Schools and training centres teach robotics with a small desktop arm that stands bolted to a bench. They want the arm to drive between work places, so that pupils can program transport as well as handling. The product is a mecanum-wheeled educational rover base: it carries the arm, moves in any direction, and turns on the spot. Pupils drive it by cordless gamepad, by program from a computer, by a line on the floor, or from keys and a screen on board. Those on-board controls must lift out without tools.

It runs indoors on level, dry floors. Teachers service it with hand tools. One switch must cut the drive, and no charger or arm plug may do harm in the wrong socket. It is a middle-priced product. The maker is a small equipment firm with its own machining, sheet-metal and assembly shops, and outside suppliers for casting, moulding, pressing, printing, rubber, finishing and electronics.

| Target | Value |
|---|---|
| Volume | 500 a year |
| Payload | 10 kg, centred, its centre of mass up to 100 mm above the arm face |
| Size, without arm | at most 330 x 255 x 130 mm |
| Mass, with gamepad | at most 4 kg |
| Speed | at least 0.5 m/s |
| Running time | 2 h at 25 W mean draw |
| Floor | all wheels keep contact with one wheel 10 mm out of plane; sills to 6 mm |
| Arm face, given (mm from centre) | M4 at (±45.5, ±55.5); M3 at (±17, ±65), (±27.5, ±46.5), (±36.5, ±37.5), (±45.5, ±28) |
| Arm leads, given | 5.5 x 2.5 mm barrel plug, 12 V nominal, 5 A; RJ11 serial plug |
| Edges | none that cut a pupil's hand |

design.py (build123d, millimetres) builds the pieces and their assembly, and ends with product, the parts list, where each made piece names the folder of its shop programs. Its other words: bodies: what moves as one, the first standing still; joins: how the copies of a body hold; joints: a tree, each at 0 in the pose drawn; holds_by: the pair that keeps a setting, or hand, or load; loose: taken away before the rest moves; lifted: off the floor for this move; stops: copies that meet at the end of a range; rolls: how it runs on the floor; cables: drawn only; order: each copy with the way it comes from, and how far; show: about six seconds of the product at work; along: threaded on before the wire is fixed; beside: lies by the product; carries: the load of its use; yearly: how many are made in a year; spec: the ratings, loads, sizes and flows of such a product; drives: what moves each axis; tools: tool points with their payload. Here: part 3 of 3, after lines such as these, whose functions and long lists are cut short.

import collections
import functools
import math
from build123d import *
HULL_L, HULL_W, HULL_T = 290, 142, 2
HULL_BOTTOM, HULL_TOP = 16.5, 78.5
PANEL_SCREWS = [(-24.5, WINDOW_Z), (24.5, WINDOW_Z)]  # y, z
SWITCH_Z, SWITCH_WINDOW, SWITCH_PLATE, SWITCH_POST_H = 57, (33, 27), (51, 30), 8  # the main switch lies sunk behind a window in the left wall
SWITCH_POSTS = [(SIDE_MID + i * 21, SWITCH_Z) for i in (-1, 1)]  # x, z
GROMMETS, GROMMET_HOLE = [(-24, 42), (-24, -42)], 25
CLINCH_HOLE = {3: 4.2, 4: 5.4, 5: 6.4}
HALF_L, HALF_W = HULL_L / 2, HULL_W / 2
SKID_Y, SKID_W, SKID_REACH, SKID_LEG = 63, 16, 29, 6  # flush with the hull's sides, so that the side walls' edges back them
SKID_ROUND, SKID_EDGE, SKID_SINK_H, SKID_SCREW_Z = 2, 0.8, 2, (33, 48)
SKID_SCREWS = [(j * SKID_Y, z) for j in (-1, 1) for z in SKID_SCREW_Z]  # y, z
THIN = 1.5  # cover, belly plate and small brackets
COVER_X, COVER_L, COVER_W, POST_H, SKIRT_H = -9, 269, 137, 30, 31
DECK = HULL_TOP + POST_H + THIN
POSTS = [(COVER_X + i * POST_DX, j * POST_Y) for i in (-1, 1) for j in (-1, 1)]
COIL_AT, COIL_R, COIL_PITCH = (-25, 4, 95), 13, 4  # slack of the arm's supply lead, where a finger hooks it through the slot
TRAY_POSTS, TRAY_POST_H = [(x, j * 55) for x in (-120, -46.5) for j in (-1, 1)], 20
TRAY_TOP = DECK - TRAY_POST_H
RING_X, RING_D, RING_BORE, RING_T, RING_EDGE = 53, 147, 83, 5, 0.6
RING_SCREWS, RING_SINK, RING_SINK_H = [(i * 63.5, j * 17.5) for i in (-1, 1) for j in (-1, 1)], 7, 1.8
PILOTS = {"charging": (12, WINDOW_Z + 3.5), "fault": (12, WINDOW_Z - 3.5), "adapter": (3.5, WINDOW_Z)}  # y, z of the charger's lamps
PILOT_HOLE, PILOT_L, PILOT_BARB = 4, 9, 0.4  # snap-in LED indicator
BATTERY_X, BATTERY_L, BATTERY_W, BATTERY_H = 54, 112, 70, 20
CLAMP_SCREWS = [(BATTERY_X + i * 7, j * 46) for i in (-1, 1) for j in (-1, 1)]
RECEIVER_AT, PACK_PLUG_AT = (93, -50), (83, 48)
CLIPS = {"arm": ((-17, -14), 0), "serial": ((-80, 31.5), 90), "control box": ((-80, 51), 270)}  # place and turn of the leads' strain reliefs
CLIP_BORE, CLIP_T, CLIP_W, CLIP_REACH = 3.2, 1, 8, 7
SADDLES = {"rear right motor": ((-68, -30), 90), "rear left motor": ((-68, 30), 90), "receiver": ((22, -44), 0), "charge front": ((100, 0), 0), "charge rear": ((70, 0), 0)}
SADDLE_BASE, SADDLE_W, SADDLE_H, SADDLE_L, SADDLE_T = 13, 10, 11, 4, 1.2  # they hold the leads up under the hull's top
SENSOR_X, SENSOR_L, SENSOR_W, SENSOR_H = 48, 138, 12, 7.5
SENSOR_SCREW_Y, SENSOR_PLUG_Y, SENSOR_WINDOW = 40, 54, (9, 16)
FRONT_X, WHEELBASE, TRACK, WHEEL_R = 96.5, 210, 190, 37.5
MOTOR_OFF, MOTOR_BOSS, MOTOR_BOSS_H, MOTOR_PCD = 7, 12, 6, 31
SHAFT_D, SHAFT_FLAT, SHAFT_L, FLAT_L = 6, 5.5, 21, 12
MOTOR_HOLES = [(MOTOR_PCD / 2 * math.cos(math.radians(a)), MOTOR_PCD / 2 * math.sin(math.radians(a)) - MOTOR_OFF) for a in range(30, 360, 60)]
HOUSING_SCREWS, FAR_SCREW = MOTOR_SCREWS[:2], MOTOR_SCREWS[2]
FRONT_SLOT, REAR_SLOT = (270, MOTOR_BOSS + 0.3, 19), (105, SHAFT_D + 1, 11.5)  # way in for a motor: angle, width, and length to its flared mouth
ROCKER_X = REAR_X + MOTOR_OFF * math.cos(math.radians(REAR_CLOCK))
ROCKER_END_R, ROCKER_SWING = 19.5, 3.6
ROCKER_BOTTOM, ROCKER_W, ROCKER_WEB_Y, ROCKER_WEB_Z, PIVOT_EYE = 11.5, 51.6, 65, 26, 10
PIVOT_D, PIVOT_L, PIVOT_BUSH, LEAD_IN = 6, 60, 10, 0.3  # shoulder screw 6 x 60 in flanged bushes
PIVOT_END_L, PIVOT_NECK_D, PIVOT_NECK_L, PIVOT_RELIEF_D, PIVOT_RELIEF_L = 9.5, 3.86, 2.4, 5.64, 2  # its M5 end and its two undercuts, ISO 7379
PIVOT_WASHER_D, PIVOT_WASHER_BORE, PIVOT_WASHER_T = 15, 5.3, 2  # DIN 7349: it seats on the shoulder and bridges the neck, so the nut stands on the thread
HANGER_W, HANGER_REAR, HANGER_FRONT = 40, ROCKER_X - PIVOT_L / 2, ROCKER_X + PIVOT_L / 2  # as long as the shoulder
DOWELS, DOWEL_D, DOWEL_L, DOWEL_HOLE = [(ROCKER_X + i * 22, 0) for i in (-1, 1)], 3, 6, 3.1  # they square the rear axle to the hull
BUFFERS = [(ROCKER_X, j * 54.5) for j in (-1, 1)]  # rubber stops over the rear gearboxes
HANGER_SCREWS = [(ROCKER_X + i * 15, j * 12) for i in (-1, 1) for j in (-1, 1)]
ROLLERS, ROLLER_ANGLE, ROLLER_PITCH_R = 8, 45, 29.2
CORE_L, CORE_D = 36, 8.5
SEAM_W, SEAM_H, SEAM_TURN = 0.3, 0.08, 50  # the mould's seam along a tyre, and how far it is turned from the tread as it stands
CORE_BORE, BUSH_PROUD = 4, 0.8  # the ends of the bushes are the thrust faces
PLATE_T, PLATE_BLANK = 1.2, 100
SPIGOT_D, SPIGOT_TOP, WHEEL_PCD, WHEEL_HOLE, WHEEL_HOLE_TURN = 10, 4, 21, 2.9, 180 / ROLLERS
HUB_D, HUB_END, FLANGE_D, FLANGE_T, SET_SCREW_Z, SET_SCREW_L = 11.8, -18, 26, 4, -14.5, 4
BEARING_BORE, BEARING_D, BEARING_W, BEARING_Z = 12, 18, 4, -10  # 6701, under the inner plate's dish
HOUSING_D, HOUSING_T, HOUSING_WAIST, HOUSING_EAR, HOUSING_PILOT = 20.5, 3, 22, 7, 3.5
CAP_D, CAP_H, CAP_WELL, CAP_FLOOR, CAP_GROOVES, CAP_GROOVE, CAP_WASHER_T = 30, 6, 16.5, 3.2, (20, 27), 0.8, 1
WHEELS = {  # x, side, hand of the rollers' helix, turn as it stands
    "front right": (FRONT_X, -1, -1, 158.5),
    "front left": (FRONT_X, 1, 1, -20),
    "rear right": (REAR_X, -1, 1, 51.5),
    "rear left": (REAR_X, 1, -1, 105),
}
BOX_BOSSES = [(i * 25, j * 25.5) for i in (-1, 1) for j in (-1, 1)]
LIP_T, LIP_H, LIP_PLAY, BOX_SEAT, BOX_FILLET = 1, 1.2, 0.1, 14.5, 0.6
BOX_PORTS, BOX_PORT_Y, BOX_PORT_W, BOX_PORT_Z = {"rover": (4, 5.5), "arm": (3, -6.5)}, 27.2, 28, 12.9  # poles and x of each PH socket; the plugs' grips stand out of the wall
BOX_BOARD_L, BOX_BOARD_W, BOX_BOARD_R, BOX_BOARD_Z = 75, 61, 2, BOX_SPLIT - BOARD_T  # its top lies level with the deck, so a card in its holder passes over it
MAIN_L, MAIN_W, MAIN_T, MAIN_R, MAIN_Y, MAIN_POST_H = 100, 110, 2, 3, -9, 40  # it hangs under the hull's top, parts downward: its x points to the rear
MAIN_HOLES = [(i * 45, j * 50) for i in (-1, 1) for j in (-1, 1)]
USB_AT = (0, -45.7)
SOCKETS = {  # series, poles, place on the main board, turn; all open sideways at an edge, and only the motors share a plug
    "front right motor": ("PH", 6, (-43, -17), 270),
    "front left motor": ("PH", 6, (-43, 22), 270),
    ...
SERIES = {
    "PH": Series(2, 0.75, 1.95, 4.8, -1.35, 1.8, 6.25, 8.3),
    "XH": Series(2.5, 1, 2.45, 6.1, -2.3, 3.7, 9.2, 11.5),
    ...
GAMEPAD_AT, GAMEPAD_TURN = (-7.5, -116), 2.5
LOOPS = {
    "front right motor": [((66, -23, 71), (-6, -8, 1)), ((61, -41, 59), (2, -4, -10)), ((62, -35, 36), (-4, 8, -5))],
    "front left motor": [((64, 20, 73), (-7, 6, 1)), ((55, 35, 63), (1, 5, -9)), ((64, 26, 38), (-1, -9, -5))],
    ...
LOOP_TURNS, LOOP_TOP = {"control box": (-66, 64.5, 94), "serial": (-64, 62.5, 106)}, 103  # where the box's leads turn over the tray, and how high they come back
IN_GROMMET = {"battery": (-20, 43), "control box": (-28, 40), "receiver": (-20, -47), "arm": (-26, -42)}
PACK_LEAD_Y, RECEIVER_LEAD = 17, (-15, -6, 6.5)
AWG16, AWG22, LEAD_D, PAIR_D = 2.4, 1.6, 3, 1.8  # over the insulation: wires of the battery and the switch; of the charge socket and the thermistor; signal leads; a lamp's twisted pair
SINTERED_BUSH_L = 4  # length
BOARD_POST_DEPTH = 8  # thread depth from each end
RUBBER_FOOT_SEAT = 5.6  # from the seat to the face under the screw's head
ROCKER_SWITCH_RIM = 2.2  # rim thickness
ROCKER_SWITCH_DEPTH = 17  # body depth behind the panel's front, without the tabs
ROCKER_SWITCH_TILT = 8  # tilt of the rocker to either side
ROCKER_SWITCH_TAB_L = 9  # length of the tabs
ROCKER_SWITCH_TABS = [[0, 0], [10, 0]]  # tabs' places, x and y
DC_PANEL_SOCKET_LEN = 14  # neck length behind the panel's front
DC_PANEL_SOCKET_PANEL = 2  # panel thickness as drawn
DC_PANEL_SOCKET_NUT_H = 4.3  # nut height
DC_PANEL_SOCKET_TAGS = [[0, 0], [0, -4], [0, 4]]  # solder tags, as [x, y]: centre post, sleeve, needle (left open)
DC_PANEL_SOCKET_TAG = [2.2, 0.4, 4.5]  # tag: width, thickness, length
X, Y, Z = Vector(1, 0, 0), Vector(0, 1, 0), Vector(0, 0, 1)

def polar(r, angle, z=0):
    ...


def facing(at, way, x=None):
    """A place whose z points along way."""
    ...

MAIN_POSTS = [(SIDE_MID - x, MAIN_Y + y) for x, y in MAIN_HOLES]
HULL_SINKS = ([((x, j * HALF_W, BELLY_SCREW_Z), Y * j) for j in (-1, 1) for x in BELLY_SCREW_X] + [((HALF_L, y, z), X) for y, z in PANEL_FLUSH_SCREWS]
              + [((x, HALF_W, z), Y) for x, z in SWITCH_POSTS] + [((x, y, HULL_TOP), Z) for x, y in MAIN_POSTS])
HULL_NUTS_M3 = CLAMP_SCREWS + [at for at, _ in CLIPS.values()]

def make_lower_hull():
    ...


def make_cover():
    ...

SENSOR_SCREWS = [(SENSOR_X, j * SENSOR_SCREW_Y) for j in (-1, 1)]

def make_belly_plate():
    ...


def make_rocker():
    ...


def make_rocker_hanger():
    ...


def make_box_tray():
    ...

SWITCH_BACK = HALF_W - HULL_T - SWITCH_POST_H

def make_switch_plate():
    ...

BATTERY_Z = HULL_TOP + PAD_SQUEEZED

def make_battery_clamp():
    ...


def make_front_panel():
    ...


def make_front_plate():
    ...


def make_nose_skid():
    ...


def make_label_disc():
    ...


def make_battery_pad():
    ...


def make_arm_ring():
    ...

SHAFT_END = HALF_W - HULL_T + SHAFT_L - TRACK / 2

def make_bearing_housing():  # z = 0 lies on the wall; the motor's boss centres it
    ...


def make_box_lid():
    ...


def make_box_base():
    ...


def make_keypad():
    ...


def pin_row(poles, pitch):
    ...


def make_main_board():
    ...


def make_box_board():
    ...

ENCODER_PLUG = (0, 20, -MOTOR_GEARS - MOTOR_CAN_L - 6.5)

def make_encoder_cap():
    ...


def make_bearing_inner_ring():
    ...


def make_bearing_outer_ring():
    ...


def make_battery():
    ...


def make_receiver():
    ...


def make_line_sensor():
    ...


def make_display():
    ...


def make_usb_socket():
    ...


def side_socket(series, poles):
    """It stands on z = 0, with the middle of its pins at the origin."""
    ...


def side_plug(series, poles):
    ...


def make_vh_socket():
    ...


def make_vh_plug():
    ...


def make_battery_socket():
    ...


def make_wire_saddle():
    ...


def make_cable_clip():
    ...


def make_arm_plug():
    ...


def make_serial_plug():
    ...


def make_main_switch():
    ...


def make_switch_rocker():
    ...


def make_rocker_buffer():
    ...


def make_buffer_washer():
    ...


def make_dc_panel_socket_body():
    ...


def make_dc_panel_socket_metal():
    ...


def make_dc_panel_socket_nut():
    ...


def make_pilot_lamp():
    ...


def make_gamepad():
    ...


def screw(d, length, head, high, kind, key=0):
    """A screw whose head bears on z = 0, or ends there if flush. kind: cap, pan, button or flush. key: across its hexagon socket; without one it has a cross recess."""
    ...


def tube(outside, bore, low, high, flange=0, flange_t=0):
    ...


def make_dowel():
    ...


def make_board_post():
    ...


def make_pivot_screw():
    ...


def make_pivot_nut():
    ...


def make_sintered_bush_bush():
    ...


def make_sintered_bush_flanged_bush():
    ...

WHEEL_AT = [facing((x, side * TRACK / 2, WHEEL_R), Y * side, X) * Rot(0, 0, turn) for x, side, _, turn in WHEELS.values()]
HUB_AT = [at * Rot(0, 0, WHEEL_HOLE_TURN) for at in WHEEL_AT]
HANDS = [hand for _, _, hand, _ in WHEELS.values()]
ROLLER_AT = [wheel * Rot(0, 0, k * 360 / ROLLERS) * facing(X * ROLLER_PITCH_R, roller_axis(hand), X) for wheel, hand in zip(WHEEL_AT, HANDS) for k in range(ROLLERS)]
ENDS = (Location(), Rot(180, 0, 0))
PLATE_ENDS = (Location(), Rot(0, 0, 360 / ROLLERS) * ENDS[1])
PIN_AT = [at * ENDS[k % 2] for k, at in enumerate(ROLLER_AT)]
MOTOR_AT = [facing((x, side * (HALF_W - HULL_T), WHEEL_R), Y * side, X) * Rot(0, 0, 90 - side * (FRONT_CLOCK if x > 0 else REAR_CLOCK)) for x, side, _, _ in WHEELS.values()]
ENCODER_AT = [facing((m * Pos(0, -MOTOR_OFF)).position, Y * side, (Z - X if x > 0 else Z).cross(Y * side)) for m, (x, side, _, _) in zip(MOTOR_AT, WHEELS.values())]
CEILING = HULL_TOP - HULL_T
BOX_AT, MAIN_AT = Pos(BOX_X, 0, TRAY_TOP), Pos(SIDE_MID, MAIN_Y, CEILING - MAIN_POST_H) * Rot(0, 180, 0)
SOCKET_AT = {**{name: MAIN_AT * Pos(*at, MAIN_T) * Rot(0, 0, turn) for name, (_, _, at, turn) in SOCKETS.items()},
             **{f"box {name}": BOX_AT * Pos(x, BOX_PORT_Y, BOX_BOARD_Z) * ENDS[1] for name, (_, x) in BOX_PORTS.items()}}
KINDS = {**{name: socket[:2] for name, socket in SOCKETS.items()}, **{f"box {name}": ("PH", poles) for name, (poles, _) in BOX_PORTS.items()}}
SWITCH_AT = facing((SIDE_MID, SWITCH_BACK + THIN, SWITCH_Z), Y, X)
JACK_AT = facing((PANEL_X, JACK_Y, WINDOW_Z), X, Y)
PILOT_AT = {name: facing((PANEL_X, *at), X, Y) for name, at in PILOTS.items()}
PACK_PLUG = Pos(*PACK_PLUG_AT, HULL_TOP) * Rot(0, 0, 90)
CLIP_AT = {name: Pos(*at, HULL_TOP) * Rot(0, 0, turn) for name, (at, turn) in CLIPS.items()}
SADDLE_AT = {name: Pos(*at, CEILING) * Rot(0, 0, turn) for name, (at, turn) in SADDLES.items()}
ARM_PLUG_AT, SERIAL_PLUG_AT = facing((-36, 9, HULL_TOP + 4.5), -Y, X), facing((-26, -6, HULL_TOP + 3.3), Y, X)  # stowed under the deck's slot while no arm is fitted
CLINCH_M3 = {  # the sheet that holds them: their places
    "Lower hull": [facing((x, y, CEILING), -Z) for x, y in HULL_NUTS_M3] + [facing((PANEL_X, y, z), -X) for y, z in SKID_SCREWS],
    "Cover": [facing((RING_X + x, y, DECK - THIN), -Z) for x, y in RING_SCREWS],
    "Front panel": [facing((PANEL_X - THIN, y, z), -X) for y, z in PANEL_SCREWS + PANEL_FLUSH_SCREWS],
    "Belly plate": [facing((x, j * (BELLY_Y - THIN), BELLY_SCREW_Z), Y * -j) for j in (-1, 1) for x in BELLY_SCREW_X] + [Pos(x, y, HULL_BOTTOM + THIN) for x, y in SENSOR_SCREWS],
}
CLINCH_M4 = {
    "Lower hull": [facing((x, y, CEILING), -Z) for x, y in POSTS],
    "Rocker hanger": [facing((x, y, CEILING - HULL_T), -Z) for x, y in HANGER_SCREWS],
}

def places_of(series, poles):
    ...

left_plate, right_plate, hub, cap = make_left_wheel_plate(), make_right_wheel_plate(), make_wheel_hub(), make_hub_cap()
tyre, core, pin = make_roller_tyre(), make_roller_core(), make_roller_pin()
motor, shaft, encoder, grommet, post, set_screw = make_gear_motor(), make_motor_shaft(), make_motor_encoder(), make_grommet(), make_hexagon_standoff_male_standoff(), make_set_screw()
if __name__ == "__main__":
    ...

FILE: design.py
    housing, inner_ring, outer_ring, encoder_cap = make_bearing_housing(), make_bearing_inner_ring(), make_bearing_outer_ring(), make_encoder_cap()
    socket, plug = ({kind: make(*kind) for kind in KINDS.values() if kind[0] != "VH"} for make in (side_socket, side_plug))
    bush, pivot_bush, dowel, buffer, buffer_washer = make_sintered_bush_bush(), make_sintered_bush_flanged_bush(), make_dowel(), make_rocker_buffer(), make_buffer_washer()
    clinch_m3, clinch_m4, clinch_m5 = (tube(CLINCH_HOLE[d], d, -0.9, 0, body, high) for d, body, high in ((3, 6.3, 1.5), (4, 7.9, 2), (5, 8.7, 2)))
    board_post, tray_post, switch_post = make_board_post(), tube(CLINCH_HOLE[3], 3, 0, TRAY_POST_H), tube(CLINCH_HOLE[3], 3, 0, SWITCH_POST_H)
    clip, saddle, pilot, buffer_screw = make_cable_clip(), make_wire_saddle(), make_pilot_lamp(), screw(5, 10, 9.5, 2.75, "button", 3)
    m3x5, m3x6, m3x8 = (screw(3, length, 5.6, 2.4, "pan") for length in (5, 6, 8))
    m4x8, panel_screw, wheel_screw = screw(4, 8, 7.6, 2.2, "button", 2.5), screw(3, 6, 5.7, 1.65, "button", 2), screw(2.5, 6, 4.7, 1.4, "button", 1.5)
    flush_screw, ring_screw = screw(3, 6, 5.5, 1.4, "flush", 2), screw(3, 8, 5.7, 1.65, "button", 2)
    nose_skid = make_nose_skid()
    cap_washer, cap_screw, box_screw = tube(16, 6.4, 0, CAP_WASHER_T), screw(6, 8, 10, 3, "cap", 4), screw(2.2, 9.5, 4.2, 1.8, "pan")
    assembly = Compound(children=[
        Location() * make_lower_hull(),  # Lower hull-1
        Location() * make_cover(),  # Cover-1
        Location() * make_belly_plate(),  # Belly plate-1
        Location() * make_rocker(),  # Rocker-1
        Location() * make_rocker_hanger(),  # Rocker hanger-1
        Location() * make_box_tray(),  # Box tray-1
        Location() * make_switch_plate(),  # Switch plate-1
        Location() * make_battery_clamp(),  # Battery clamp-1
        Location() * make_front_panel(),  # Front panel-1
        Location() * make_front_plate(),  # Front plate-1
        Pos(RING_X, 0, DECK) * make_arm_ring(),  # Arm ring-1
        Pos(RING_X, 0, DECK) * make_label_disc(),  # Label disc-1
        Pos(BATTERY_X, 0, HULL_TOP) * make_battery_pad(),  # Battery pad-1
        Pos(BATTERY_X, 0, BATTERY_Z) * make_battery(),  # Battery-1
        Pos(*RECEIVER_AT, HULL_TOP) * make_receiver(),  # Gamepad receiver-1
        Pos(SENSOR_X, 0, HULL_BOTTOM) * make_line_sensor(),  # Line sensor-1
        *[at * motor for at in MOTOR_AT],  # Gear motor
        *[at * Pos(0, 0, SHAFT_END - SHAFT_L) * shaft for at in HUB_AT],  # Motor shaft
        *[at * encoder for at in ENCODER_AT],  # Motor encoder
        *[at * encoder_cap for at in ENCODER_AT],  # Encoder cap
        *[at * Pos(*FAR_SCREW, HULL_T) * m3x5 for at in MOTOR_AT],  # Motor screw
        *[at * Pos(0, 0, HULL_T) * housing for at in MOTOR_AT],  # Bearing housing
        *[at * Pos(x, y, HULL_T + HOUSING_T) * m3x8 for at in MOTOR_AT for x, y in HOUSING_SCREWS],  # Housing screw
        *[at * Pos(0, 0, BEARING_Z) * inner_ring for at in HUB_AT],  # Bearing inner ring
        *[at * Pos(0, 0, BEARING_Z) * outer_ring for at in HUB_AT],  # Bearing outer ring
        *[at * hub for at in HUB_AT],  # Wheel hub
        *[at * facing((0, SHAFT_FLAT - SHAFT_D / 2 + SET_SCREW_L, SET_SCREW_Z), Y) * set_screw for at in HUB_AT],  # Hub set screw
        *[at * end * left_plate for at, hand in zip(WHEEL_AT, HANDS) if hand < 0 for end in PLATE_ENDS],  # Left wheel plate
        *[at * end * right_plate for at, hand in zip(WHEEL_AT, HANDS) if hand > 0 for end in PLATE_ENDS],  # Right wheel plate
        *[at * Pos(polar(WHEEL_PCD / 2, 90 * k, PLATE_T)) * wheel_screw for at in HUB_AT for k in range(4)],  # Wheel screw
        *[at * Pos(0, 0, PLATE_T) * cap for at in WHEEL_AT],  # Hub cap
        *[at * Pos(0, 0, PLATE_T + CAP_FLOOR) * cap_washer for at in WHEEL_AT],  # Cap washer
        *[at * Pos(0, 0, PLATE_T + CAP_FLOOR + CAP_WASHER_T) * cap_screw for at in WHEEL_AT],  # Cap screw
        *[at * Rot(0, 0, SEAM_TURN) * tyre for at in ROLLER_AT],  # Roller tyre
        *[at * core for at in ROLLER_AT],  # Roller core
        *[at * pin for at in PIN_AT],  # Roller pin
        *[at * end * Pos(0, 0, CORE_L / 2 + BUSH_PROUD - SINTERED_BUSH_L) * bush for at in ROLLER_AT for end in ENDS],  # Roller bush
        *[facing((ROCKER_X + i * ROCKER_W / 2, 0, WHEEL_R), X * i) * pivot_bush for i in (-1, 1)],  # Pivot bush
        facing((HANGER_REAR, 0, WHEEL_R), -X) * make_pivot_screw(),  # Pivot screw-1
        facing((HANGER_FRONT, 0, WHEEL_R), X) * tube(PIVOT_WASHER_D, PIVOT_WASHER_BORE, 0, PIVOT_WASHER_T),  # Pivot washer-1
        facing((HANGER_FRONT + PIVOT_WASHER_T, 0, WHEEL_R), X) * make_pivot_nut(),  # Pivot nut-1
        *[Pos(x, y, HULL_TOP) * m4x8 for x, y in HANGER_SCREWS],  # Hanger screw
        *[Pos(x, y, HULL_TOP + 0.5 - DOWEL_L) * dowel for x, y in DOWELS],  # Hanger dowel
        *[Pos(x, y, CEILING) * buffer for x, y in BUFFERS],  # Rocker buffer
        *[Pos(x, y, CEILING) * buffer_washer for x, y in BUFFERS],  # Buffer washer
        *[facing((x, y, CEILING - RUBBER_FOOT_SEAT), -Z) * buffer_screw for x, y in BUFFERS],  # Buffer screw
        *[at * clinch_m3 for places in CLINCH_M3.values() for at in places],  # Clinch nut M3
        *[at * clinch_m4 for places in CLINCH_M4.values() for at in places],  # Clinch nut M4
        *[Pos(x, y, HULL_TOP) * clinch_m5 for x, y in BUFFERS],  # Clinch nut M5
        *[Pos(x, y, HULL_TOP) * post for x, y in POSTS],  # Cover post
        *[Pos(x, y, DECK) * m4x8 for x, y in POSTS],  # Cover screw

        *[Pos(RING_X + x, y, DECK + RING_T - RING_SINK_H) * ring_screw for x, y in RING_SCREWS],  # Ring screw
        *[Pos(0, j * SKID_Y, 0) * nose_skid for j in (-1, 1)],  # Nose skid
        *[facing((HALF_L + SKID_LEG - SKID_SINK_H, y, z), X) * ring_screw for y, z in SKID_SCREWS],  # Skid screw
        *[facing(Vector(at), way) * flush_screw for at, way in HULL_SINKS],  # Hull screw
        *[facing((HALF_L, y, z), X) * panel_screw for y, z in PANEL_SCREWS],  # Panel screw
        *[Pos(x, y, HULL_TOP + THIN) * m3x6 for x, y in CLAMP_SCREWS],  # Clamp screw
        *[facing((x, y, DECK), -Z) * tray_post for x, y in TRAY_POSTS],  # Tray post
        *[facing((x, y, TRAY_TOP - THIN), -Z) * m3x6 for x, y in TRAY_POSTS],  # Tray screw
        *[facing((x, y, HULL_BOTTOM - SENSOR_H + 3), -Z) * m3x8 for x, y in SENSOR_SCREWS],  # Sensor screw
        *[Pos(x, y, HULL_TOP) * grommet for x, y in GROMMETS],  # Grommet
        *[Pos(x, y, CEILING - MAIN_POST_H) * board_post for x, y in MAIN_POSTS],  # Board post
        *[MAIN_AT * Pos(x, y, MAIN_T) * m3x6 for x, y in MAIN_HOLES],  # Board screw
        MAIN_AT * make_main_board(),  # Main board-1
        MAIN_AT * Pos(*USB_AT, MAIN_T) * make_usb_socket(),  # USB socket-1
        *[at * socket["PH", 3] for at in places_of("PH", 3)],  # PH3 socket
        *[at * plug["PH", 3] for at in places_of("PH", 3)],  # PH3 plug
        *[at * socket["PH", 4] for at in places_of("PH", 4)],  # PH4 socket
        *[at * plug["PH", 4] for at in places_of("PH", 4)],  # PH4 plug
        *[at * socket["PH", 5] for at in places_of("PH", 5)],  # PH5 socket
        *[at * plug["PH", 5] for at in places_of("PH", 5)],  # PH5 plug
        *[at * socket["PH", 6] for at in places_of("PH", 6)],  # PH6 socket
        *[at * plug["PH", 6] for at in places_of("PH", 6)],  # PH6 plug
        *[at * socket["PH", 7] for at in places_of("PH", 7)],  # PH7 socket
        *[at * plug["PH", 7] for at in places_of("PH", 7)],  # PH7 plug
        *[at * socket["XH", 8] for at in places_of("XH", 8)],  # XH socket
        *[at * plug["XH", 8] for at in places_of("XH", 8)],  # XH plug
        *[at * socket["XT30", 2] for at in places_of("XT30", 2)],  # XT30 socket
        *[at * plug["XT30", 2] for at in places_of("XT30", 2)],  # XT30 plug
        *[at * socket["MR30", 3] for at in places_of("MR30", 3)],  # MR30 socket
        *[at * plug["MR30", 3] for at in places_of("MR30", 3)],  # MR30 plug
        SOCKET_AT["arm"] * make_vh_socket(),  # VH socket-1
        SOCKET_AT["arm"] * make_vh_plug(),  # VH plug-1
        PACK_PLUG * make_battery_socket(),  # Battery socket-1
        PACK_PLUG * plug["MR30", 3],  # Battery plug-1
        *[at * clip for at in CLIP_AT.values()],  # Cable clip
        *[at * Pos(0, 0, 2 * CLIP_T) * m3x6 for at in CLIP_AT.values()],  # Clip screw
        *[at * saddle for at in SADDLE_AT.values()],  # Wire saddle
        ARM_PLUG_AT * make_arm_plug(),  # Arm plug-1
        SERIAL_PLUG_AT * make_serial_plug(),  # Serial plug-1
        *[facing((x, SWITCH_BACK, z), Y) * switch_post for x, z in SWITCH_POSTS],  # Switch post
        SWITCH_AT * make_main_switch(),  # Main switch-1
        SWITCH_AT * make_switch_rocker(),  # Switch rocker-1
        JACK_AT * make_dc_panel_socket_body(),  # Charge socket-1
        JACK_AT * make_dc_panel_socket_metal(),  # Charge contacts-1
        JACK_AT * Pos(0, 0, DC_PANEL_SOCKET_PANEL - THIN) * make_dc_panel_socket_nut(),  # Socket nut-1
        PILOT_AT["charging"] * pilot,  # Charging lamp-1
        PILOT_AT["fault"] * pilot,  # Fault lamp-1
        PILOT_AT["adapter"] * pilot,  # Adapter lamp-1
        BOX_AT * make_box_base(),  # Box base-1
        BOX_AT * make_box_lid(),  # Box lid-1
        BOX_AT * make_keypad(),  # Keypad-1
        BOX_AT * Pos(0, 0, BOX_BOARD_Z) * make_box_board(),  # Box board-1
        BOX_AT * make_display(),  # Display-1
        *[BOX_AT * facing((x, y, BOX_SEAT), -Z) * box_screw for x, y in BOX_BOSSES],  # Box screw
        Location((*GAMEPAD_AT, 0), GAMEPAD_TURN) * make_gamepad(),  # Gamepad-1
    ])


def copies(piece, *numbers):
    """Names of copies: one number, or the first and the last."""
    return [f"{piece}-{k}" for k in range(numbers[0], numbers[-1] + 1)]


def share(piece, k, each):
    """The k-th lot of so many copies."""
    return copies(piece, k * each + 1, (k + 1) * each)


def held_by(piece, sheets):
    names = iter(copies(piece, 1, sum(map(len, sheets.values()))))
    return {sheet: [next(names) for _ in places] for sheet, places in sheets.items()}


def put(names, way, travel):
    return {"put": [names] if isinstance(names, str) else names, "from": tuple(way), "travel": travel}


def axis_of(place):
    return place.z_axis.direction


def plates(w):
    """Outer and inner plate of a wheel."""
    return share("Left wheel plate" if HANDS[w] < 0 else "Right wheel plate", HANDS[:w].count(HANDS[w]), 2)


def roller_steps(k):
    axis, bushes, wheel = axis_of(ROLLER_AT[k]), share("Roller bush", k, 2), WHEEL_AT[k // ROLLERS]
    return [{"group": f"roller {k + 1}", "steps": [{"put": [f"Roller core-{k + 1}"]}, put(f"Roller tyre-{k + 1}", axis, 40), put(bushes[0], axis, 10), put(bushes[1], -axis, 10)]},
            put(f"@roller {k + 1}", (ROLLER_AT[k].position - wheel.position).normalized(), 25), put(f"Roller pin-{k + 1}", axis_of(PIN_AT[k]), 50)]


def wheel_steps(w):
    out, (outer, inner) = axis_of(WHEEL_AT[w]), plates(w)
    return [{"group": f"hub {w + 1}", "steps": [{"put": [f"Wheel hub-{w + 1}"]}, put([f"Bearing inner ring-{w + 1}", f"Bearing outer ring-{w + 1}"], -out, 15)]},
            put(f"@hub {w + 1}", out, 25), put(f"Hub set screw-{w + 1}", HUB_AT[w].y_axis.direction, 15),
            {"group": f"wheel {w + 1}", "steps": [{"put": [inner]}, put(outer, out, 20), *[step for k in range(ROLLERS) for step in roller_steps(w * ROLLERS + k)]]},
            put(f"@wheel {w + 1}", out, 40), put(share("Wheel screw", w, 4), out, 25), *[put(f"{piece}-{w + 1}", out, 25) for piece in ("Hub cap", "Cap washer", "Cap screw")]]


def motor_steps(w, slot, inward):
    """The motor comes along its slot, so far from its wall."""
    out, way = axis_of(WHEEL_AT[w]), polar(70, slot[0])
    return [{"put": [f"{piece}-{w + 1}" for piece in ("Gear motor", "Motor shaft", "Motor encoder", "Encoder cap")], "path": [tuple(out * -inward), (way.X, 0, way.Y)]},
            put(f"Bearing housing-{w + 1}", out, 25), put([f"Motor screw-{w + 1}", *share("Housing screw", w, 2)], out, 25)]


def mates(name):
    """The copies of a socket and its plug."""
    series, poles = KINDS[name]
    label, number = f"PH{poles}" if series == "PH" else series, [other for other in KINDS if KINDS[other] == KINDS[name]].index(name) + 1
    return f"{label} socket-{number}", f"{label} plug-{number}"


def into(name):
    return SOCKET_AT[name].y_axis.direction


def plug_step(name, rise):
    s = SERIES[KINDS[name][0]]
    return {"put": [mates(name)[1]], "path": [tuple(into(name) * (s.floor - s.mouth - 2.5)), (0, 0, rise)]}


def tapped(d, pitch, places, start, end, male=False):
    return [{"male": male, "d": d, "pitch": pitch, "from": [x, y, start], "to": [x, y, end]} for x, y in places]


def made(folder, material, finish, **more):
    return {"folder": folder, "material": material, "finish": finish, **more}


def bought(name, material, finish, grams, **more):
    return {"bought": name, "material": material, "finish": finish, "grams": grams, **more}


def lead(d, finish, *points):
    """A cable through points on the frame; a point is a place, a place with a way, or a body with both."""
    return {"d": d, "finish": finish, "through": [[p[0], *map(tuple, p[1:])] if isinstance(p[0], str) else ["frame", *map(tuple, p)] if len(p) == 2 else ["frame", tuple(p)] for p in points]}


def ribbon(wires, starts, leave, points, ends, arrive):
    """Wires side by side through places with ways. Each runs from its own start to its own end, and the ribbon twists to suit."""
    ways, gaps = [Vector(way).normalized() for way in (leave, *[way for _, way in points], arrive)], [(starts[-1] - starts[0]).normalized()]
    for a, b in zip(ways, ways[1:]):
        gaps.append(gaps[-1] - (a + b) * (gaps[-1].dot(b) / (1 + a.dot(b))))
    twist, pitch = gaps[-1].get_signed_angle(ends[-1] - ends[0], ways[-1]) / (len(points) + 1), 1.1 * max(d for d, _ in wires)
    gaps = [gap.rotate(Axis((0, 0, 0), way), twist * k) for k, (gap, way) in enumerate(zip(gaps, ways))][1:]
    return [lead(d, f"{colour} plastic", (start, leave), *[(Vector(at) + gap * offset, way) for (at, way), gap in zip(points, gaps)], (end, arrive))
            for (d, colour), start, end, (offset, _) in zip(wires, starts, ends, pin_row(len(wires), pitch))]


def terminals(place, series, poles, before=None):
    """Where the wires enter a plug, from pin 1 on."""
    s = SERIES[series]
    return [(place * Pos(x, -(s.end if before is None else before), s.high / 2)).position for x, _ in pin_row(poles, s.pitch)]


def wired(name):
    return terminals(SOCKET_AT[name], *KINDS[name]), into(name)


def plug_end(name, way=1):
    return terminals(SOCKET_AT[name], KINDS[name][0], 1)[0], into(name) * way


def through_deck(name, way):
    return (*IN_GROMMET[name], HULL_TOP), way


def in_saddle(name, way, low=1):
    return (SADDLE_AT[name] * Pos(0, 0, -SADDLE_H / 2 - low)).position, way


def in_clip(name, way):
    return [((CLIP_AT[name] * Pos(CLIP_REACH, 0, CLIP_T + CLIP_BORE / 2)).position + way * (j * CLIP_W / 2), way) for j in (-1, 1)]


def half_turn(start, way, end):
    """Places and ways of a lead that leaves start along way and comes round to end."""
    middle = (start + end) / 2
    axis = Axis((0, 0, 0), (start - middle).cross(way))
    return [(middle + (start - middle).rotate(axis, a), way.rotate(axis, a)) for a in range(0, 181, 30)]


def service_loop(name):
    """A lead of the control box: out over the tray, back, down through the tray's notch and through its clip."""
    far, ((mouth, _), beyond) = Vector(LOOP_TURNS[name]), in_clip(name, X)
    return [*LOOPS[f"{name} loop"], *half_turn(far, X, Vector(far.X, mouth.Y, LOOP_TOP)), *half_turn(Vector(mouth.X, mouth.Y, LOOP_TOP), -X, mouth), beyond]


def encoder_plug(w):
    return (ENCODER_AT[w] * Pos(ENCODER_PLUG)).position, ENCODER_AT[w].y_axis.direction


NUTS_M3, NUTS_M4 = held_by("Clinch nut M3", CLINCH_M3), held_by("Clinch nut M4", CLINCH_M4)
ALL_ROLLERS = range(len(ROLLER_AT))
PACK_WIRES, CHARGE_WIRES = ((AWG16, "red"), (AWG22, "yellow"), (AWG16, "black")), ((AWG22, "red"), (AWG22, "black"))  # from pin 1 on: plus, thermistor, minus
PACK_TERMINALS = [Vector(BATTERY_X + BATTERY_L / 2, PACK_LEAD_Y, BATTERY_Z + BATTERY_H / 2 + z) for z, _ in pin_row(3, -SERIES["MR30"].pitch)]
SWITCH_TABS = [(SWITCH_AT * Pos(x, y, -ROCKER_SWITCH_DEPTH - ROCKER_SWITCH_TAB_L)).position for x, y in ROCKER_SWITCH_TABS]
JACK_TAGS = [(JACK_AT * Pos(x, y, -DC_PANEL_SOCKET_LEN - DC_PANEL_SOCKET_TAG[2])).position for x, y in DC_PANEL_SOCKET_TAGS[:2]]  # centre post, sleeve
PILOT_LAMPS, PILOT_TAILS = [f"{name.capitalize()} lamp-1" for name in PILOTS], [(at * Pos(0, 0, -PILOT_L)).position for at in PILOT_AT.values()]
CHARGE_PINS = wired("charge")[0]  # anode and cathode of each lamp, then plus and minus of the socket
PILOT_WIRES, PILOT_PINS = [(PAIR_D, colour) for colour in ("yellow", "red", "green")], [(a + b) / 2 for a, b in zip(CHARGE_PINS[:-2:2], CHARGE_PINS[1::2])]
SHEET, ORANGE, BLACK, STAINLESS = "aluminium 5052-H32", "#e0701c anodised aluminium", "#202124 anodised aluminium", "stainless steel"
MOTOR = "gear motor JGB37-520, 12 V, 56:1 spur gearbox, 178 rpm, 0.44 N m at 0.9 A, with Hall encoder of 11 pulses under a cap"
SWITCH = "rectangular rocker switch 31 x 25, cut-out 28.5 x 22, 1-pole, 16 A"
JACK = "DC barrel socket, panel 7.4 x 5.0, M12, 24 V 5 A"
PILOT = "snap-in LED indicator for a hole of 4 mm, with two wires, 2 V 20 mA"
BEARING, BUFFER, MR30 = "ball bearing 6701ZZ, 12 x 18 x 4, 0.93 kN", "rubber foot 25 x 20, screw hole M5, 14 kg", "MR30 female plug, 3 poles, keyed, 15 A"
MAIN_SOCKETS, BOX_SOCKETS = [mates(name)[0] for name in SOCKETS], [mates(f"box {name}")[0] for name in BOX_PORTS]

product = {
    "name": "Mecanum rover base for a desktop robot arm",
    "yearly": 500,
    "pieces": {
        "Lower hull": made("lower_hull", SHEET, ORANGE),
        "Cover": made("cover", SHEET, ORANGE),
        "Belly plate": made("belly_plate", SHEET, ORANGE),
        "Rocker": made("rocker", SHEET, ORANGE),
        "Rocker hanger": made("rocker_hanger", SHEET, ORANGE),
        "Box tray": made("box_tray", SHEET, BLACK),
        "Switch plate": made("switch_plate", SHEET, BLACK),
        "Battery clamp": made("battery_clamp", SHEET, BLACK),
        "Front panel": made("front_panel", SHEET, BLACK),
        "Front plate": made("front_plate", SHEET, "#e2e4e6 anodised aluminium"),
        "Nose skid": made("nose_skid", "aluminium 6061-T6", BLACK),
        "Arm ring": made("arm_ring", "aluminium 6061-T6", "#bcc3cc paint"),
        "Label disc": made("label_disc", "PET", "white plastic"),
        "Battery pad": made("battery_pad", "foam", "black foam"),
        "Wheel hub": made("wheel_hub", "free-cutting steel 11SMnPb30", "blackened steel"),
        "Bearing housing": made("bearing_housing", "aluminium 6061-T6", BLACK),
        "Left wheel plate": made("left_wheel_plate", "steel DC01", "black paint"),
        "Right wheel plate": made("right_wheel_plate", "steel DC01", "black paint"),
        "Hub cap": made("hub_cap", "aluminium 6061-T6", "#cfcdc4 anodised aluminium"),
        "Roller tyre": made("roller_tyre", "rubber NR", "#2e2f31 rubber"),
        "Roller core": made("roller_core", "aluminium 6061-T6", "aluminium"),
        "Roller pin": made("roller_pin", "cold-heading steel C10C", "blackened steel", set=True),
        "Box base": made("box_base", "ABS", "black plastic"),
        "Box lid": made("box_lid", "ABS", "#646a72 plastic"),
        "Keypad": made("keypad", "silicone", "#d4d6d6 rubber"),
        "Main board": made("main_board", "FR4", "green"),
        "Box board": made("box_board", "FR4", "green"),
        "Gear motor": bought(MOTOR, "steel", "zinc steel", 150, threads=tapped(3, 0.5, MOTOR_HOLES, 0, -4)),
        "Motor shaft": bought(MOTOR, "steel", "steel", 6),
        "Motor encoder": bought(MOTOR, "FR4", "#1d5a38 plastic", 9),
        "Encoder cap": bought(MOTOR, "PP", "black plastic", 2),
        "Bearing inner ring": bought(BEARING, "steel", "steel", 1.1),
        "Bearing outer ring": bought(BEARING, "steel", "steel", 2),
        "Battery": bought("lithium-ion battery pack 3S2P 18650, 11.1 V 5.2 Ah 15 A, with protection board and thermistor", "PVC", "#55595e plastic", 290),
        "Gamepad receiver": bought("2.4 GHz gamepad receiver module, PS2 bus, 5 V 20 mA", "ABS", "black plastic", 8),
        "Gamepad": bought("cordless 2.4 GHz gamepad with two sticks", "ABS", "#1c1c1e plastic", 150),
        "Line sensor": bought("infrared line sensor bar, 4 eyes, I2C, 5 V 60 mA", "ABS", "#a8a294 plastic", 16),
        "Display": bought("OLED display module 1.3 inch 128 x 64, I2C, on a 2.54 mm pin header, 5 V 25 mA", "glass", "#2f6378 plastic", 6),
        "USB socket": bought("USB-B socket for boards, right angle", "brass", "nickel", 4),
        **{f"PH{poles} socket": bought(f"JST PH board socket S{poles}B-PH-K, side entry, 2 A", "PA6", "white plastic", round(0.07 * poles, 1)) for poles in range(3, 8)},
        **{f"PH{poles} plug": bought(f"JST PH plug PHR-{poles}, 2 A", "PA6", "white plastic", round(0.07 * poles, 1)) for poles in range(3, 8)},
        "XH socket": bought("JST XH board socket S8B-XH-A, side entry, 3 A", "PA6", "white plastic", 1),
        "XH plug": bought("JST XH plug XHP-8, 3 A", "PA6", "white plastic", 1),
        "VH socket": bought("JST VH board socket B2PS-VH, side entry, 10 A", "PA6", "white plastic", 0.7),
        "VH plug": bought("JST VH plug VHR-2N, 10 A", "PA6", "white plastic", 1),
        "XT30 socket": bought("XT30PW male board socket, side entry, keyed, 15 A", "PA6", "yellow plastic", 1.3),
        "XT30 plug": bought("XT30U female plug, keyed, 15 A", "PA6", "yellow plastic", 1),
        "MR30 socket": bought("MR30PW male board socket, side entry, 3 poles, keyed, 15 A", "PA6", "yellow plastic", 1.7),
        "MR30 plug": bought(MR30, "PA6", "yellow plastic", 1.4),
        "Battery socket": bought("MR30 male plug, 3 poles, keyed, 15 A", "PA6", "yellow plastic", 1.4),
        "Battery plug": bought(MR30, "PA6", "yellow plastic", 1.4),
        "Wire saddle": bought("self-adhesive nylon wire saddle, base 13 x 13", "PA6", "white plastic", 0.4),
        "Cable clip": bought("nylon cable clamp for a lead of 3.2 mm, screw M3", "PA6", "black plastic", 0.3),
        "Arm plug": bought("DC barrel plug 5.5 x 2.5, moulded on its cable, 12 V 5 A", "PVC", "black plastic", 4),
        "Serial plug": bought("modular plug RJ11 6P4C", "PC", "clear", 1),
        "Main switch": bought(SWITCH, "PA6", "black plastic", 9.4),
        "Switch rocker": bought(SWITCH, "PA6", "black plastic", 3.1),
        "Charge socket": bought(JACK, "PA6-GF30", "black plastic", 2, threads=tapped(12, 1, [(0, 0)], -DC_PANEL_SOCKET_LEN, 0, True)),
        "Charge contacts": bought(JACK, "brass", "nickel", 1.8),
        "Socket nut": bought(JACK, "brass", "nickel", 2.1, threads=tapped(12, 1, [(0, 0)], -DC_PANEL_SOCKET_PANEL - DC_PANEL_SOCKET_NUT_H, -DC_PANEL_SOCKET_PANEL)),
        "Charging lamp": bought(f"{PILOT}, amber", "PC", "#e8a21c plastic", 0.4),
        "Fault lamp": bought(f"{PILOT}, red", "PC", "#b0221c plastic", 0.4),
        "Adapter lamp": bought(f"{PILOT}, green", "PC", "#2c8a46 plastic", 0.4),
        "Grommet": bought("rubber grommet for a 25 mm hole, 25 x 19, 2 mm panel", "rubber", "black rubber", 3, flexible=True),
        "Roller bush": bought("sintered bronze bush 3 x 6 x 4", "sintered bronze", "bronze", 0.56),
        "Pivot bush": bought("flanged sintered bush 6 x 10 x 6, flange 14 x 2", "sintered bronze", "bronze", 3),
        "Pivot screw": bought("shoulder screw 6 x 60, M5, 12.9", "steel", "blackened steel", 17, threads=tapped(5, 0.8, [(0, 0)], -PIVOT_L - PIVOT_NECK_L, -PIVOT_L - PIVOT_END_L, True)),
        "Pivot washer": bought("thick washer DIN7349 M5, 5.3 x 15 x 2, 200 HV", "steel", "zinc steel", 2.4),
        "Rocker buffer": bought(BUFFER, "rubber", "black rubber", 8.7),
        "Buffer washer": bought(BUFFER, "zinc steel", "zinc steel", 0.8),
        "Board post": bought("hexagon standoff M3 x 40, female-female, 5.5 across flats, brass", "brass", "brass", 8.16,
                             threads=tapped(3, 0.5, [(0, 0)], 0, BOARD_POST_DEPTH) + tapped(3, 0.5, [(0, 0)], MAIN_POST_H, MAIN_POST_H - BOARD_POST_DEPTH)),
        "Cover post": bought("male-female hexagon standoff M4 x 30 + 8, 7 across flats, brass", "brass", "brass", 10.8,
                             threads=tapped(4, 0.7, [(0, 0)], -1.05, -8, True) + tapped(4, 0.7, [(0, 0)], POST_H, POST_H - 8)),
        "Hull screw": bought("countersunk socket screw M3 x 6, small head 5.5", STAINLESS, STAINLESS, 0.4, threads=tapped(3, 0.5, [(0, 0)], -1.4, -6, True)),
        "Cap screw": bought("extra low head socket screw M6 x 8, head 10 x 3", "steel", "blackened steel", 3, threads=tapped(6, 1, [(0, 0)], 0, -8, True)),
        "Cap washer": bought("wide flat washer 6.4 x 16 x 1", "steel", "blackened steel", 1.3),
        "Hanger dowel": {"bought": "ISO2338 3x6"},
        "Pivot nut": {"bought": "ISO7040 M5"},
        "Clinch nut M3": {"bought": "CLINCH M3"},
        "Clinch nut M4": {"bought": "CLINCH M4"},
        "Clinch nut M5": {"bought": "CLINCH M5"},
        "Tray post": {"bought": "STANDOFF M3x20"},
        "Switch post": {"bought": "STANDOFF M3x8"},
        "Motor screw": {"bought": "ISO7045 M3x5"},
        "Housing screw": {"bought": "ISO7045 M3x8"},
        "Buffer screw": {"bought": "ISO7380 M5x10"},
        "Clamp screw": {"bought": "ISO7045 M3x6"},
        "Clip screw": {"bought": "ISO7045 M3x6"},
        "Tray screw": {"bought": "ISO7045 M3x6"},
        "Board screw": {"bought": "ISO7045 M3x6"},
        "Sensor screw": {"bought": "ISO7045 M3x8"},
        "Hanger screw": {"bought": "ISO7380 M4x8"},
        "Cover screw": {"bought": "ISO7380 M4x8", "finish": STAINLESS},
        "Ring screw": {"bought": "ISO7380 M3x8", "finish": STAINLESS},
        "Skid screw": {"bought": "ISO7380 M3x8", "finish": STAINLESS},
        "Panel screw": {"bought": "ISO7380 M3x6", "finish": "blackened steel"},
        "Wheel screw": {"bought": "ISO7380 M2.5x6", "finish": "blackened steel"},
        "Hub set screw": {"bought": "ISO4026 M4x4", "finish": "blackened steel"},
        "Box screw": {"bought": "TAPPING 2.2x9.5"},
    },
    "bodies": {
        "frame": ["Lower hull-1"],
        "rocker": ["Rocker-1", *copies("Pivot bush", 1, 2), *copies("Housing screw", 5, 8),
                   *[name for piece in ("Gear motor", "Motor encoder", "Encoder cap", "Motor screw", "Bearing housing", "Bearing outer ring") for name in copies(piece, 3, 4)]],
        **{f"{name} wheel": [f"{piece}-{w + 1}" for piece in ("Wheel hub", "Motor shaft", "Hub set screw", "Bearing inner ring", "Hub cap", "Cap washer", "Cap screw")]
           + plates(w) + share("Wheel screw", w, 4) + share("Roller pin", w, ROLLERS) for w, name in enumerate(WHEELS)},
        **{f"roller {k + 1}": [f"Roller core-{k + 1}", f"Roller tyre-{k + 1}", *share("Roller bush", k, 2)] for k in ALL_ROLLERS},
        "switch": ["Switch rocker-1"],
        "gamepad": ["Gamepad-1"],
    },
    "joins": [
        *[[nut, f"{sheet}-1", "press"] for nuts in (NUTS_M3, NUTS_M4) for sheet, names in nuts.items() for nut in names],
        *[[name, "Cover-1", "press"] for name in copies("Tray post", 1, 4)],
        *[[name, "Lower hull-1", "press"] for name in copies("Clinch nut M5", 1, 2)],
        *[[name, "Switch plate-1", "press"] for name in copies("Switch post", 1, 2)],
        *[[name, "Rocker hanger-1", "press"] for name in copies("Hanger dowel", 1, 2)],  # m6 in H7
        # The inner ring is tight on the hub; the outer ring slides in the housing, up to its shoulder
        *[[f"Bearing inner ring-{w + 1}", f"Wheel hub-{w + 1}", "press"] for w in range(len(WHEELS))],
        # Sintered bushes are sold about 0.03 over size for their H7 seats; they are drawn at the seat's size
        *[[name, "Rocker-1", "press"] for name in copies("Pivot bush", 1, 2)],
        *[[name, "Lower hull-1", "snap"] for name in copies("Grommet", 1, 2)],
        ["Main switch-1", "Switch plate-1", "snap"],
        *[[name, "Front panel-1", "snap"] for name in PILOT_LAMPS],
        *[[f"Roller tyre-{k + 1}", f"Roller core-{k + 1}", "overmould"] for k in ALL_ROLLERS],
        *[[name, f"Roller core-{k + 1}", "press"] for k in ALL_ROLLERS for name in share("Roller bush", k, 2)],
        *[[f"Roller pin-{k + 1}", name, "stake"] for k in ALL_ROLLERS for name in plates(k // ROLLERS)],
        *[[name, "Main board-1", "solder"] for name in ["USB socket-1"] + MAIN_SOCKETS],
        *[[name, "Box board-1", "solder"] for name in ["Display-1"] + BOX_SOCKETS],
        *[[*mates(name), "press"] for name in KINDS],  # they come out by hand: VH holds by its latch, the others by friction
        ["Front plate-1", "Front panel-1", "glue"],
        *[[name, on, "glue"] for name, on in (("Label disc-1", "Cover-1"), ("Battery pad-1", "Lower hull-1"), ("Gamepad receiver-1", "Lower hull-1"))],  # by adhesive tape
        *[[name, "Lower hull-1", "glue"] for name in copies("Wire saddle", 1, len(SADDLES))],  # by their adhesive backs
        ["Box base-1", "Box tray-1", "rests"],  # the deck's well and the tray's tabs keep it in place; it lifts out on the loops of its leads
        *[[name, "Lower hull-1", "rests"] for name in ("Arm plug-1", "Serial plug-1", "Battery socket-1")],  # each hangs on its lead and lies on the hull
        ["Battery plug-1", "Battery socket-1", "press"],  # the contacts' springs hold it, and it comes out by hand
        # The screws of the motors, wheels, caps and hubs are set with medium thread locker; only their threads are listed
    ],
    "joints": [
        {"name": "rocker", "type": "hinge", "on": "frame", "moves": "rocker", "at": [ROCKER_X, 0, WHEEL_R], "axis": [1, 0, 0], "range": [-ROCKER_SWING, ROCKER_SWING], "holds_by": "load",
         "lifted": True},  # uneven ground rocks it while the rover drives; on a flat floor it can rock only with the rover lifted
        *[{"name": f"{name} wheel", "type": "hinge", "on": "frame" if x > 0 else "rocker", "moves": f"{name} wheel", "at": [x, side * TRACK / 2, WHEEL_R], "axis": [0, 1, 0]}
          for name, (x, side, _, _) in WHEELS.items()],
        *[{"name": f"roller {k + 1}", "type": "hinge", "on": f"{list(WHEELS)[k // ROLLERS]} wheel", "moves": f"roller {k + 1}", "at": tuple(at.position), "axis": tuple(axis_of(at))}
          for k, at in enumerate(ROLLER_AT)],
        {"name": "switch", "type": "hinge", "on": "frame", "moves": "switch", "at": tuple((SWITCH_AT * Pos(Z * ROCKER_SWITCH_RIM / 2)).position), "axis": tuple(SWITCH_AT.y_axis.direction),
         "range": [0, 2 * ROCKER_SWITCH_TILT]},
        {"name": "gamepad", "type": "slide", "on": "frame", "moves": "gamepad", "at": [*GAMEPAD_AT, 0], "axis": [0, -1, 0], "range": [0, 90], "loose": True},
    ],
    "stops": [{"joint": "rocker", "at": way * ROCKER_SWING, "between": [f"Gear motor-{k + 3}", f"Rocker buffer-{k + 1}"]} for k, way in enumerate((-1, 1))],
    # Peak is the bridge's limit of 1.8 A; speed is the free speed on the battery's 11.1 V.
    # The controller ramps starts and stops at 2 m/s2, as a tall load of 10 kg tips the rover at 3.1. It is for level floors: the line sensor clears sills of 6.
    "drives": [{"joint": f"{name} wheel", "by": [f"Gear motor-{w + 1}", f"Motor shaft-{w + 1}"], "rated": 0.44, "peak": 0.9, "speed": 988, "brake": False} for w, name in enumerate(WHEELS)],
    "tools": [{"on": "Arm ring-1", "at": [RING_X, 0, DECK + RING_T], "payload_kg": 10}],
    "carries": [{"on": ["Arm ring-1"], "newtons": 98}],
    "rolls": {"along": [1, 0, 0], "wheels": [[f"{name} wheel", *share("Roller tyre", w, ROLLERS)] for w, name in enumerate(WHEELS)]},
    "beside": ["Gamepad-1"],
    # Rails
    #   CHARGE, 19 V 1.5 A from a mains adapter with a 7.4 x 5.0 plug, centre plus: charge socket > blocking diode > LT3652 charger > fuse F3 (3 A) > battery.
    #     The charger gives 2 A up to 12.6 V, reads the pack's thermistor, and stays off under 16.5 V. The diode keeps the socket dead, and bars a reversed plug.
    #     Three lamps beside the socket run off the adapter, so they work with the main switch off; each has its own pair in the socket's XH plug.
    #     Green: the adapter gives over 17 V. Amber (CHRG): charging. Green alone: full. Red (FAULT): bad pack; red with amber: the pack is too hot or too cold.
    #   BAT, 11.1 V (12.6 V full), 15 A: battery > MR30 plugs (15 A), 16 AWG > fuse F1 (12.5 A, slow, in clips) > XT30 plug (15 A) > main switch (16 A)
    #   VM, 11.1 V, 8.8 A rated and 12.4 A at the peak: main switch > four DRV8871 bridges (0.9 A rated, 1.8 A at their limit), arm outlet (fuse F2, 5 A, in clips), LM2596 (0.2 A)
    #   +5V, 3 A: LM2596 > ATmega2561, CH340, encoders, receiver, line sensor, control box (0.4 A in all)
    #   VBUS, 5 V 0.5 A from a computer: USB socket > diode > +5V. A USBLC6 TVS array right behind the socket clamps VBUS and both data lines.
    # Each motor and its encoder: its own bridge and two inputs of the controller, by a six-wire lead with PH plugs (2 A).
    # Receiver: SPI, by its lead; after 0.2 s without a signal the controller ramps the rover to a stop. Line sensor: I2C, by its lead. Control box: UART, by its lead; it talks to the arm by RS-485.
    # The main switch is the stop: it cuts VM, and the wheels run down against their gears. There is no brake; with power on, the bridges short the motors.
    # The control box's two leads are clipped to the hull and lie in a loop on its tray: the box lifts 90 before they are taut, and is clear of the deck at 20.
    "cables": [
        *[lead(LEAD_D, "white plastic", encoder_plug(w), *LOOPS[f"{name} motor"], plug_end(f"{name} motor")) for w, name in enumerate(WHEELS) if w < 2],
        *[lead(LEAD_D, "white plastic", ("rocker", *encoder_plug(w)), *LOOPS[f"{name} rocker"], in_saddle(f"{name} motor", Y * -side), *LOOPS[f"{name} motor"], plug_end(f"{name} motor"))
          for w, (name, (_, side, _, _)) in enumerate(WHEELS.items()) if w >= 2],
        *ribbon(PACK_WIRES, PACK_TERMINALS, (8, 5, 0), LOOPS["pack"], terminals(PACK_PLUG, "MR30", 3), -X),
        *ribbon(PACK_WIRES, terminals(PACK_PLUG, "MR30", 3, 0), -X, [*LOOPS["battery deck"], through_deck("battery", (-3, 0, -9)), *LOOPS["battery"]], *wired("battery")),
        *ribbon(2 * [(AWG16, "red")], SWITCH_TABS[::-1], -Y, LOOPS["switch"], *wired("switch")),
        *ribbon(CHARGE_WIRES, JACK_TAGS, -X, [*LOOPS["charge front"], in_saddle("charge front", -X, -2), in_saddle("charge rear", -X, -2), *LOOPS["charge rear"]], CHARGE_PINS[-2:], into("charge")),
        *ribbon(PILOT_WIRES, PILOT_TAILS, -X, [*LOOPS["lamps front"], in_saddle("charge front", -X, 2), in_saddle("charge rear", -X, 2), *LOOPS["lamps rear"]], PILOT_PINS, into("charge")),
        lead(LEAD_D, "black plastic", ((SENSOR_X, SENSOR_PLUG_Y, HULL_BOTTOM + 8), Z), *LOOPS["line sensor"], plug_end("line sensor")),
        lead(LEAD_D, "black plastic", (Vector(*RECEIVER_AT, HULL_TOP) + RECEIVER_LEAD, -X), *LOOPS["receiver deck"], through_deck("receiver", -Z), *LOOPS["receiver saddle"],
             in_saddle("receiver", X), *LOOPS["receiver"], plug_end("receiver")),
        lead(CLIP_BORE, "black plastic", plug_end("box rover", -1), *service_loop("control box"), *LOOPS["control box deck"], through_deck("control box", (4, -4, -8)),
             *LOOPS["control box"], plug_end("control box")),
        lead(CLIP_BORE, "#b4bcc4 plastic", plug_end("arm", -1), *LOOPS["arm"], through_deck("arm", (4, 4, 7)), *LOOPS["arm deck"], *in_clip("arm", Y), *LOOPS["arm coil"],
             *[(Vector(COIL_AT) + polar(COIL_R, a, a * COIL_PITCH / 360), polar(1, a + 90, 0.05)) for a in range(90, 721, 45)], *LOOPS["arm end"], (ARM_PLUG_AT.position, -Y)),
        lead(CLIP_BORE, "#4f8f84 plastic", plug_end("box arm", -1), *service_loop("serial"), *LOOPS["serial"], (SERIAL_PLUG_AT.position, Y)),
    ],
    "order": [
        {"put": ["Lower hull-1"]},
        put(NUTS_M3["Lower hull"][:len(HULL_NUTS_M3)] + NUTS_M4["Lower hull"], -Z, 80), put(NUTS_M3["Lower hull"][len(HULL_NUTS_M3):], -X, 10),
        put(copies("Clinch nut M5", 1, 2) + copies("Grommet", 1, 2), Z, 10),
        put(copies("Wire saddle", 1, len(SADDLES)) + copies("Rocker buffer", 1, 2) + copies("Buffer washer", 1, 2), -Z, 80), put(copies("Buffer screw", 1, 2), -Z, 80),
        {"group": "switch", "steps": [{"put": ["Switch plate-1"]}, put(copies("Switch post", 1, 2), -Y, 15), put(["Main switch-1", "Switch rocker-1"], Y, 35)]},

        {"put": ["@switch"], "path": [[0, -5, 0], [0, 0, -70]]}, put(copies("Hull screw", 9, 10), Y, 15),
        {"group": "panel", "steps": [{"put": ["Front panel-1"]}, put(NUTS_M3["Front panel"], -X, 10), put(["Charge socket-1", "Charge contacts-1"], X, 25), put("Socket nut-1", -X, 25),
                                     put(PILOT_LAMPS, X, 15)]},
        {"put": ["@panel"], "path": [[-5, 0, 0], [0, 0, -70]]},
        put(copies("Panel screw", 1, 2) + copies("Hull screw", 7, 8) + ["Front plate-1"], X, 15),
        put(copies("Nose skid", 1, 2), X, 15), put(copies("Skid screw", 1, 4), X, 15),
        *motor_steps(0, FRONT_SLOT, 1), *motor_steps(1, FRONT_SLOT, 1),
        {"group": "axle", "steps": [
            {"put": ["Rocker-1"]}, put("Pivot bush-1", -X, 10), put("Pivot bush-2", X, 10),
            *motor_steps(2, REAR_SLOT, MOTOR_BOSS_H + 1), *motor_steps(3, REAR_SLOT, MOTOR_BOSS_H + 1),
            {"group": "hanger", "steps": [{"put": ["Rocker hanger-1"]}, put(NUTS_M4["Rocker hanger"], -Z, 60), put(copies("Hanger dowel", 1, 2), Z, 10)]},
            put("@hanger", Z, 50), put("Pivot screw-1", -X, 75), put("Pivot washer-1", X, 15), put("Pivot nut-1", X, 15)]},
        put("@axle", -Z, 80),
        put(copies("Hanger screw", 1, 4), Z, 15),
        put(copies("Board post", 1, 4), -Z, 70), put(copies("Hull screw", 11, 14), Z, 15),
        {"group": "board", "steps": [{"put": ["Main board-1"]}, put(["USB socket-1"] + MAIN_SOCKETS, -Z, 10)]},
        put("@board", -Z, 30), put(copies("Board screw", 1, 4), -Z, 30),
        put("Battery pad-1", Z, 10), put("Battery-1", Z, 20), put("Battery clamp-1", Z, 30), put(copies("Clamp screw", 1, 4), Z, 30),
        put(["Gamepad receiver-1", "Battery socket-1", "Arm plug-1", "Serial plug-1", *copies("Cable clip", 1, len(CLIPS))], Z, 20), put(copies("Clip screw", 1, len(CLIPS)), Z, 30),
        *[plug_step(name, -25) for name in SOCKETS],  # through the open belly; the line sensor's lead then hangs through the belly plate's window
        {"group": "belly", "steps": [{"put": ["Belly plate-1"]}, put(NUTS_M3["Belly plate"][:3], Y, 10), put(NUTS_M3["Belly plate"][3:6], -Y, 10), put(NUTS_M3["Belly plate"][6:], Z, 10)]},
        put("@belly", -Z, 40), put(copies("Hull screw", 1, 3), -Y, 15), put(copies("Hull screw", 4, 6), Y, 15),
        put("Line sensor-1", -Z, 15), put(copies("Sensor screw", 1, 2), -Z, 15),
        *[step for w in range(len(WHEELS)) for step in wheel_steps(w)],
        put(copies("Cover post", 1, 4), Z, 15), put("Battery plug-1", X, 7),  # the battery is connected last
        {"group": "deck", "steps": [
            {"put": ["Cover-1"]}, put(NUTS_M3["Cover"], -Z, 40), put(copies("Tray post", 1, 4), Z, 25), put("Box tray-1", -Z, 20), put(copies("Tray screw", 1, 4), -Z, 20),
            put("Label disc-1", Z, 10), put("Arm ring-1", Z, 10), put(copies("Ring screw", 1, 4), Z, 15)]},
        put("@deck", Z, 40), put(copies("Cover screw", 1, 4), Z, 15),  # the box's two leads stand up through the notches of tray and deck
        {"group": "box", "steps": [
            {"put": ["Box lid-1"]}, put("Keypad-1", -Z, 15),
            {"group": "box board", "steps": [{"put": ["Box board-1"]}, put("Display-1", Z, 10), put(BOX_SOCKETS, -Z, 10)]},
            put("@box board", -Z, 15), put("Box base-1", -Z, 15), put(copies("Box screw", 1, 4), -Z, 30),
            put([mates(f"box {name}")[1] for name in BOX_PORTS], Y, 10)]},  # it is plugged in above the deck, and its leads are fed back onto the tray
        put("@box", Z, 30),
        put("Gamepad-1", -Y, 60),
    ],
    "show": [
        {"move": {"gamepad": 90, "switch": 2 * ROCKER_SWITCH_TILT}, "seconds": 0.8},
        {"light": True, "seconds": 0.3},
        {"move": {"roll": 450}, "seconds": 1.8},
        {"move": {"roll": -150}, "seconds": 2.2},
        {"move": {"roll": 0}, "seconds": 0.9},
    ],
    "spec": {"grams": 3400, "volts": 11.1, "watts": 25, "run_hours": 2},
}
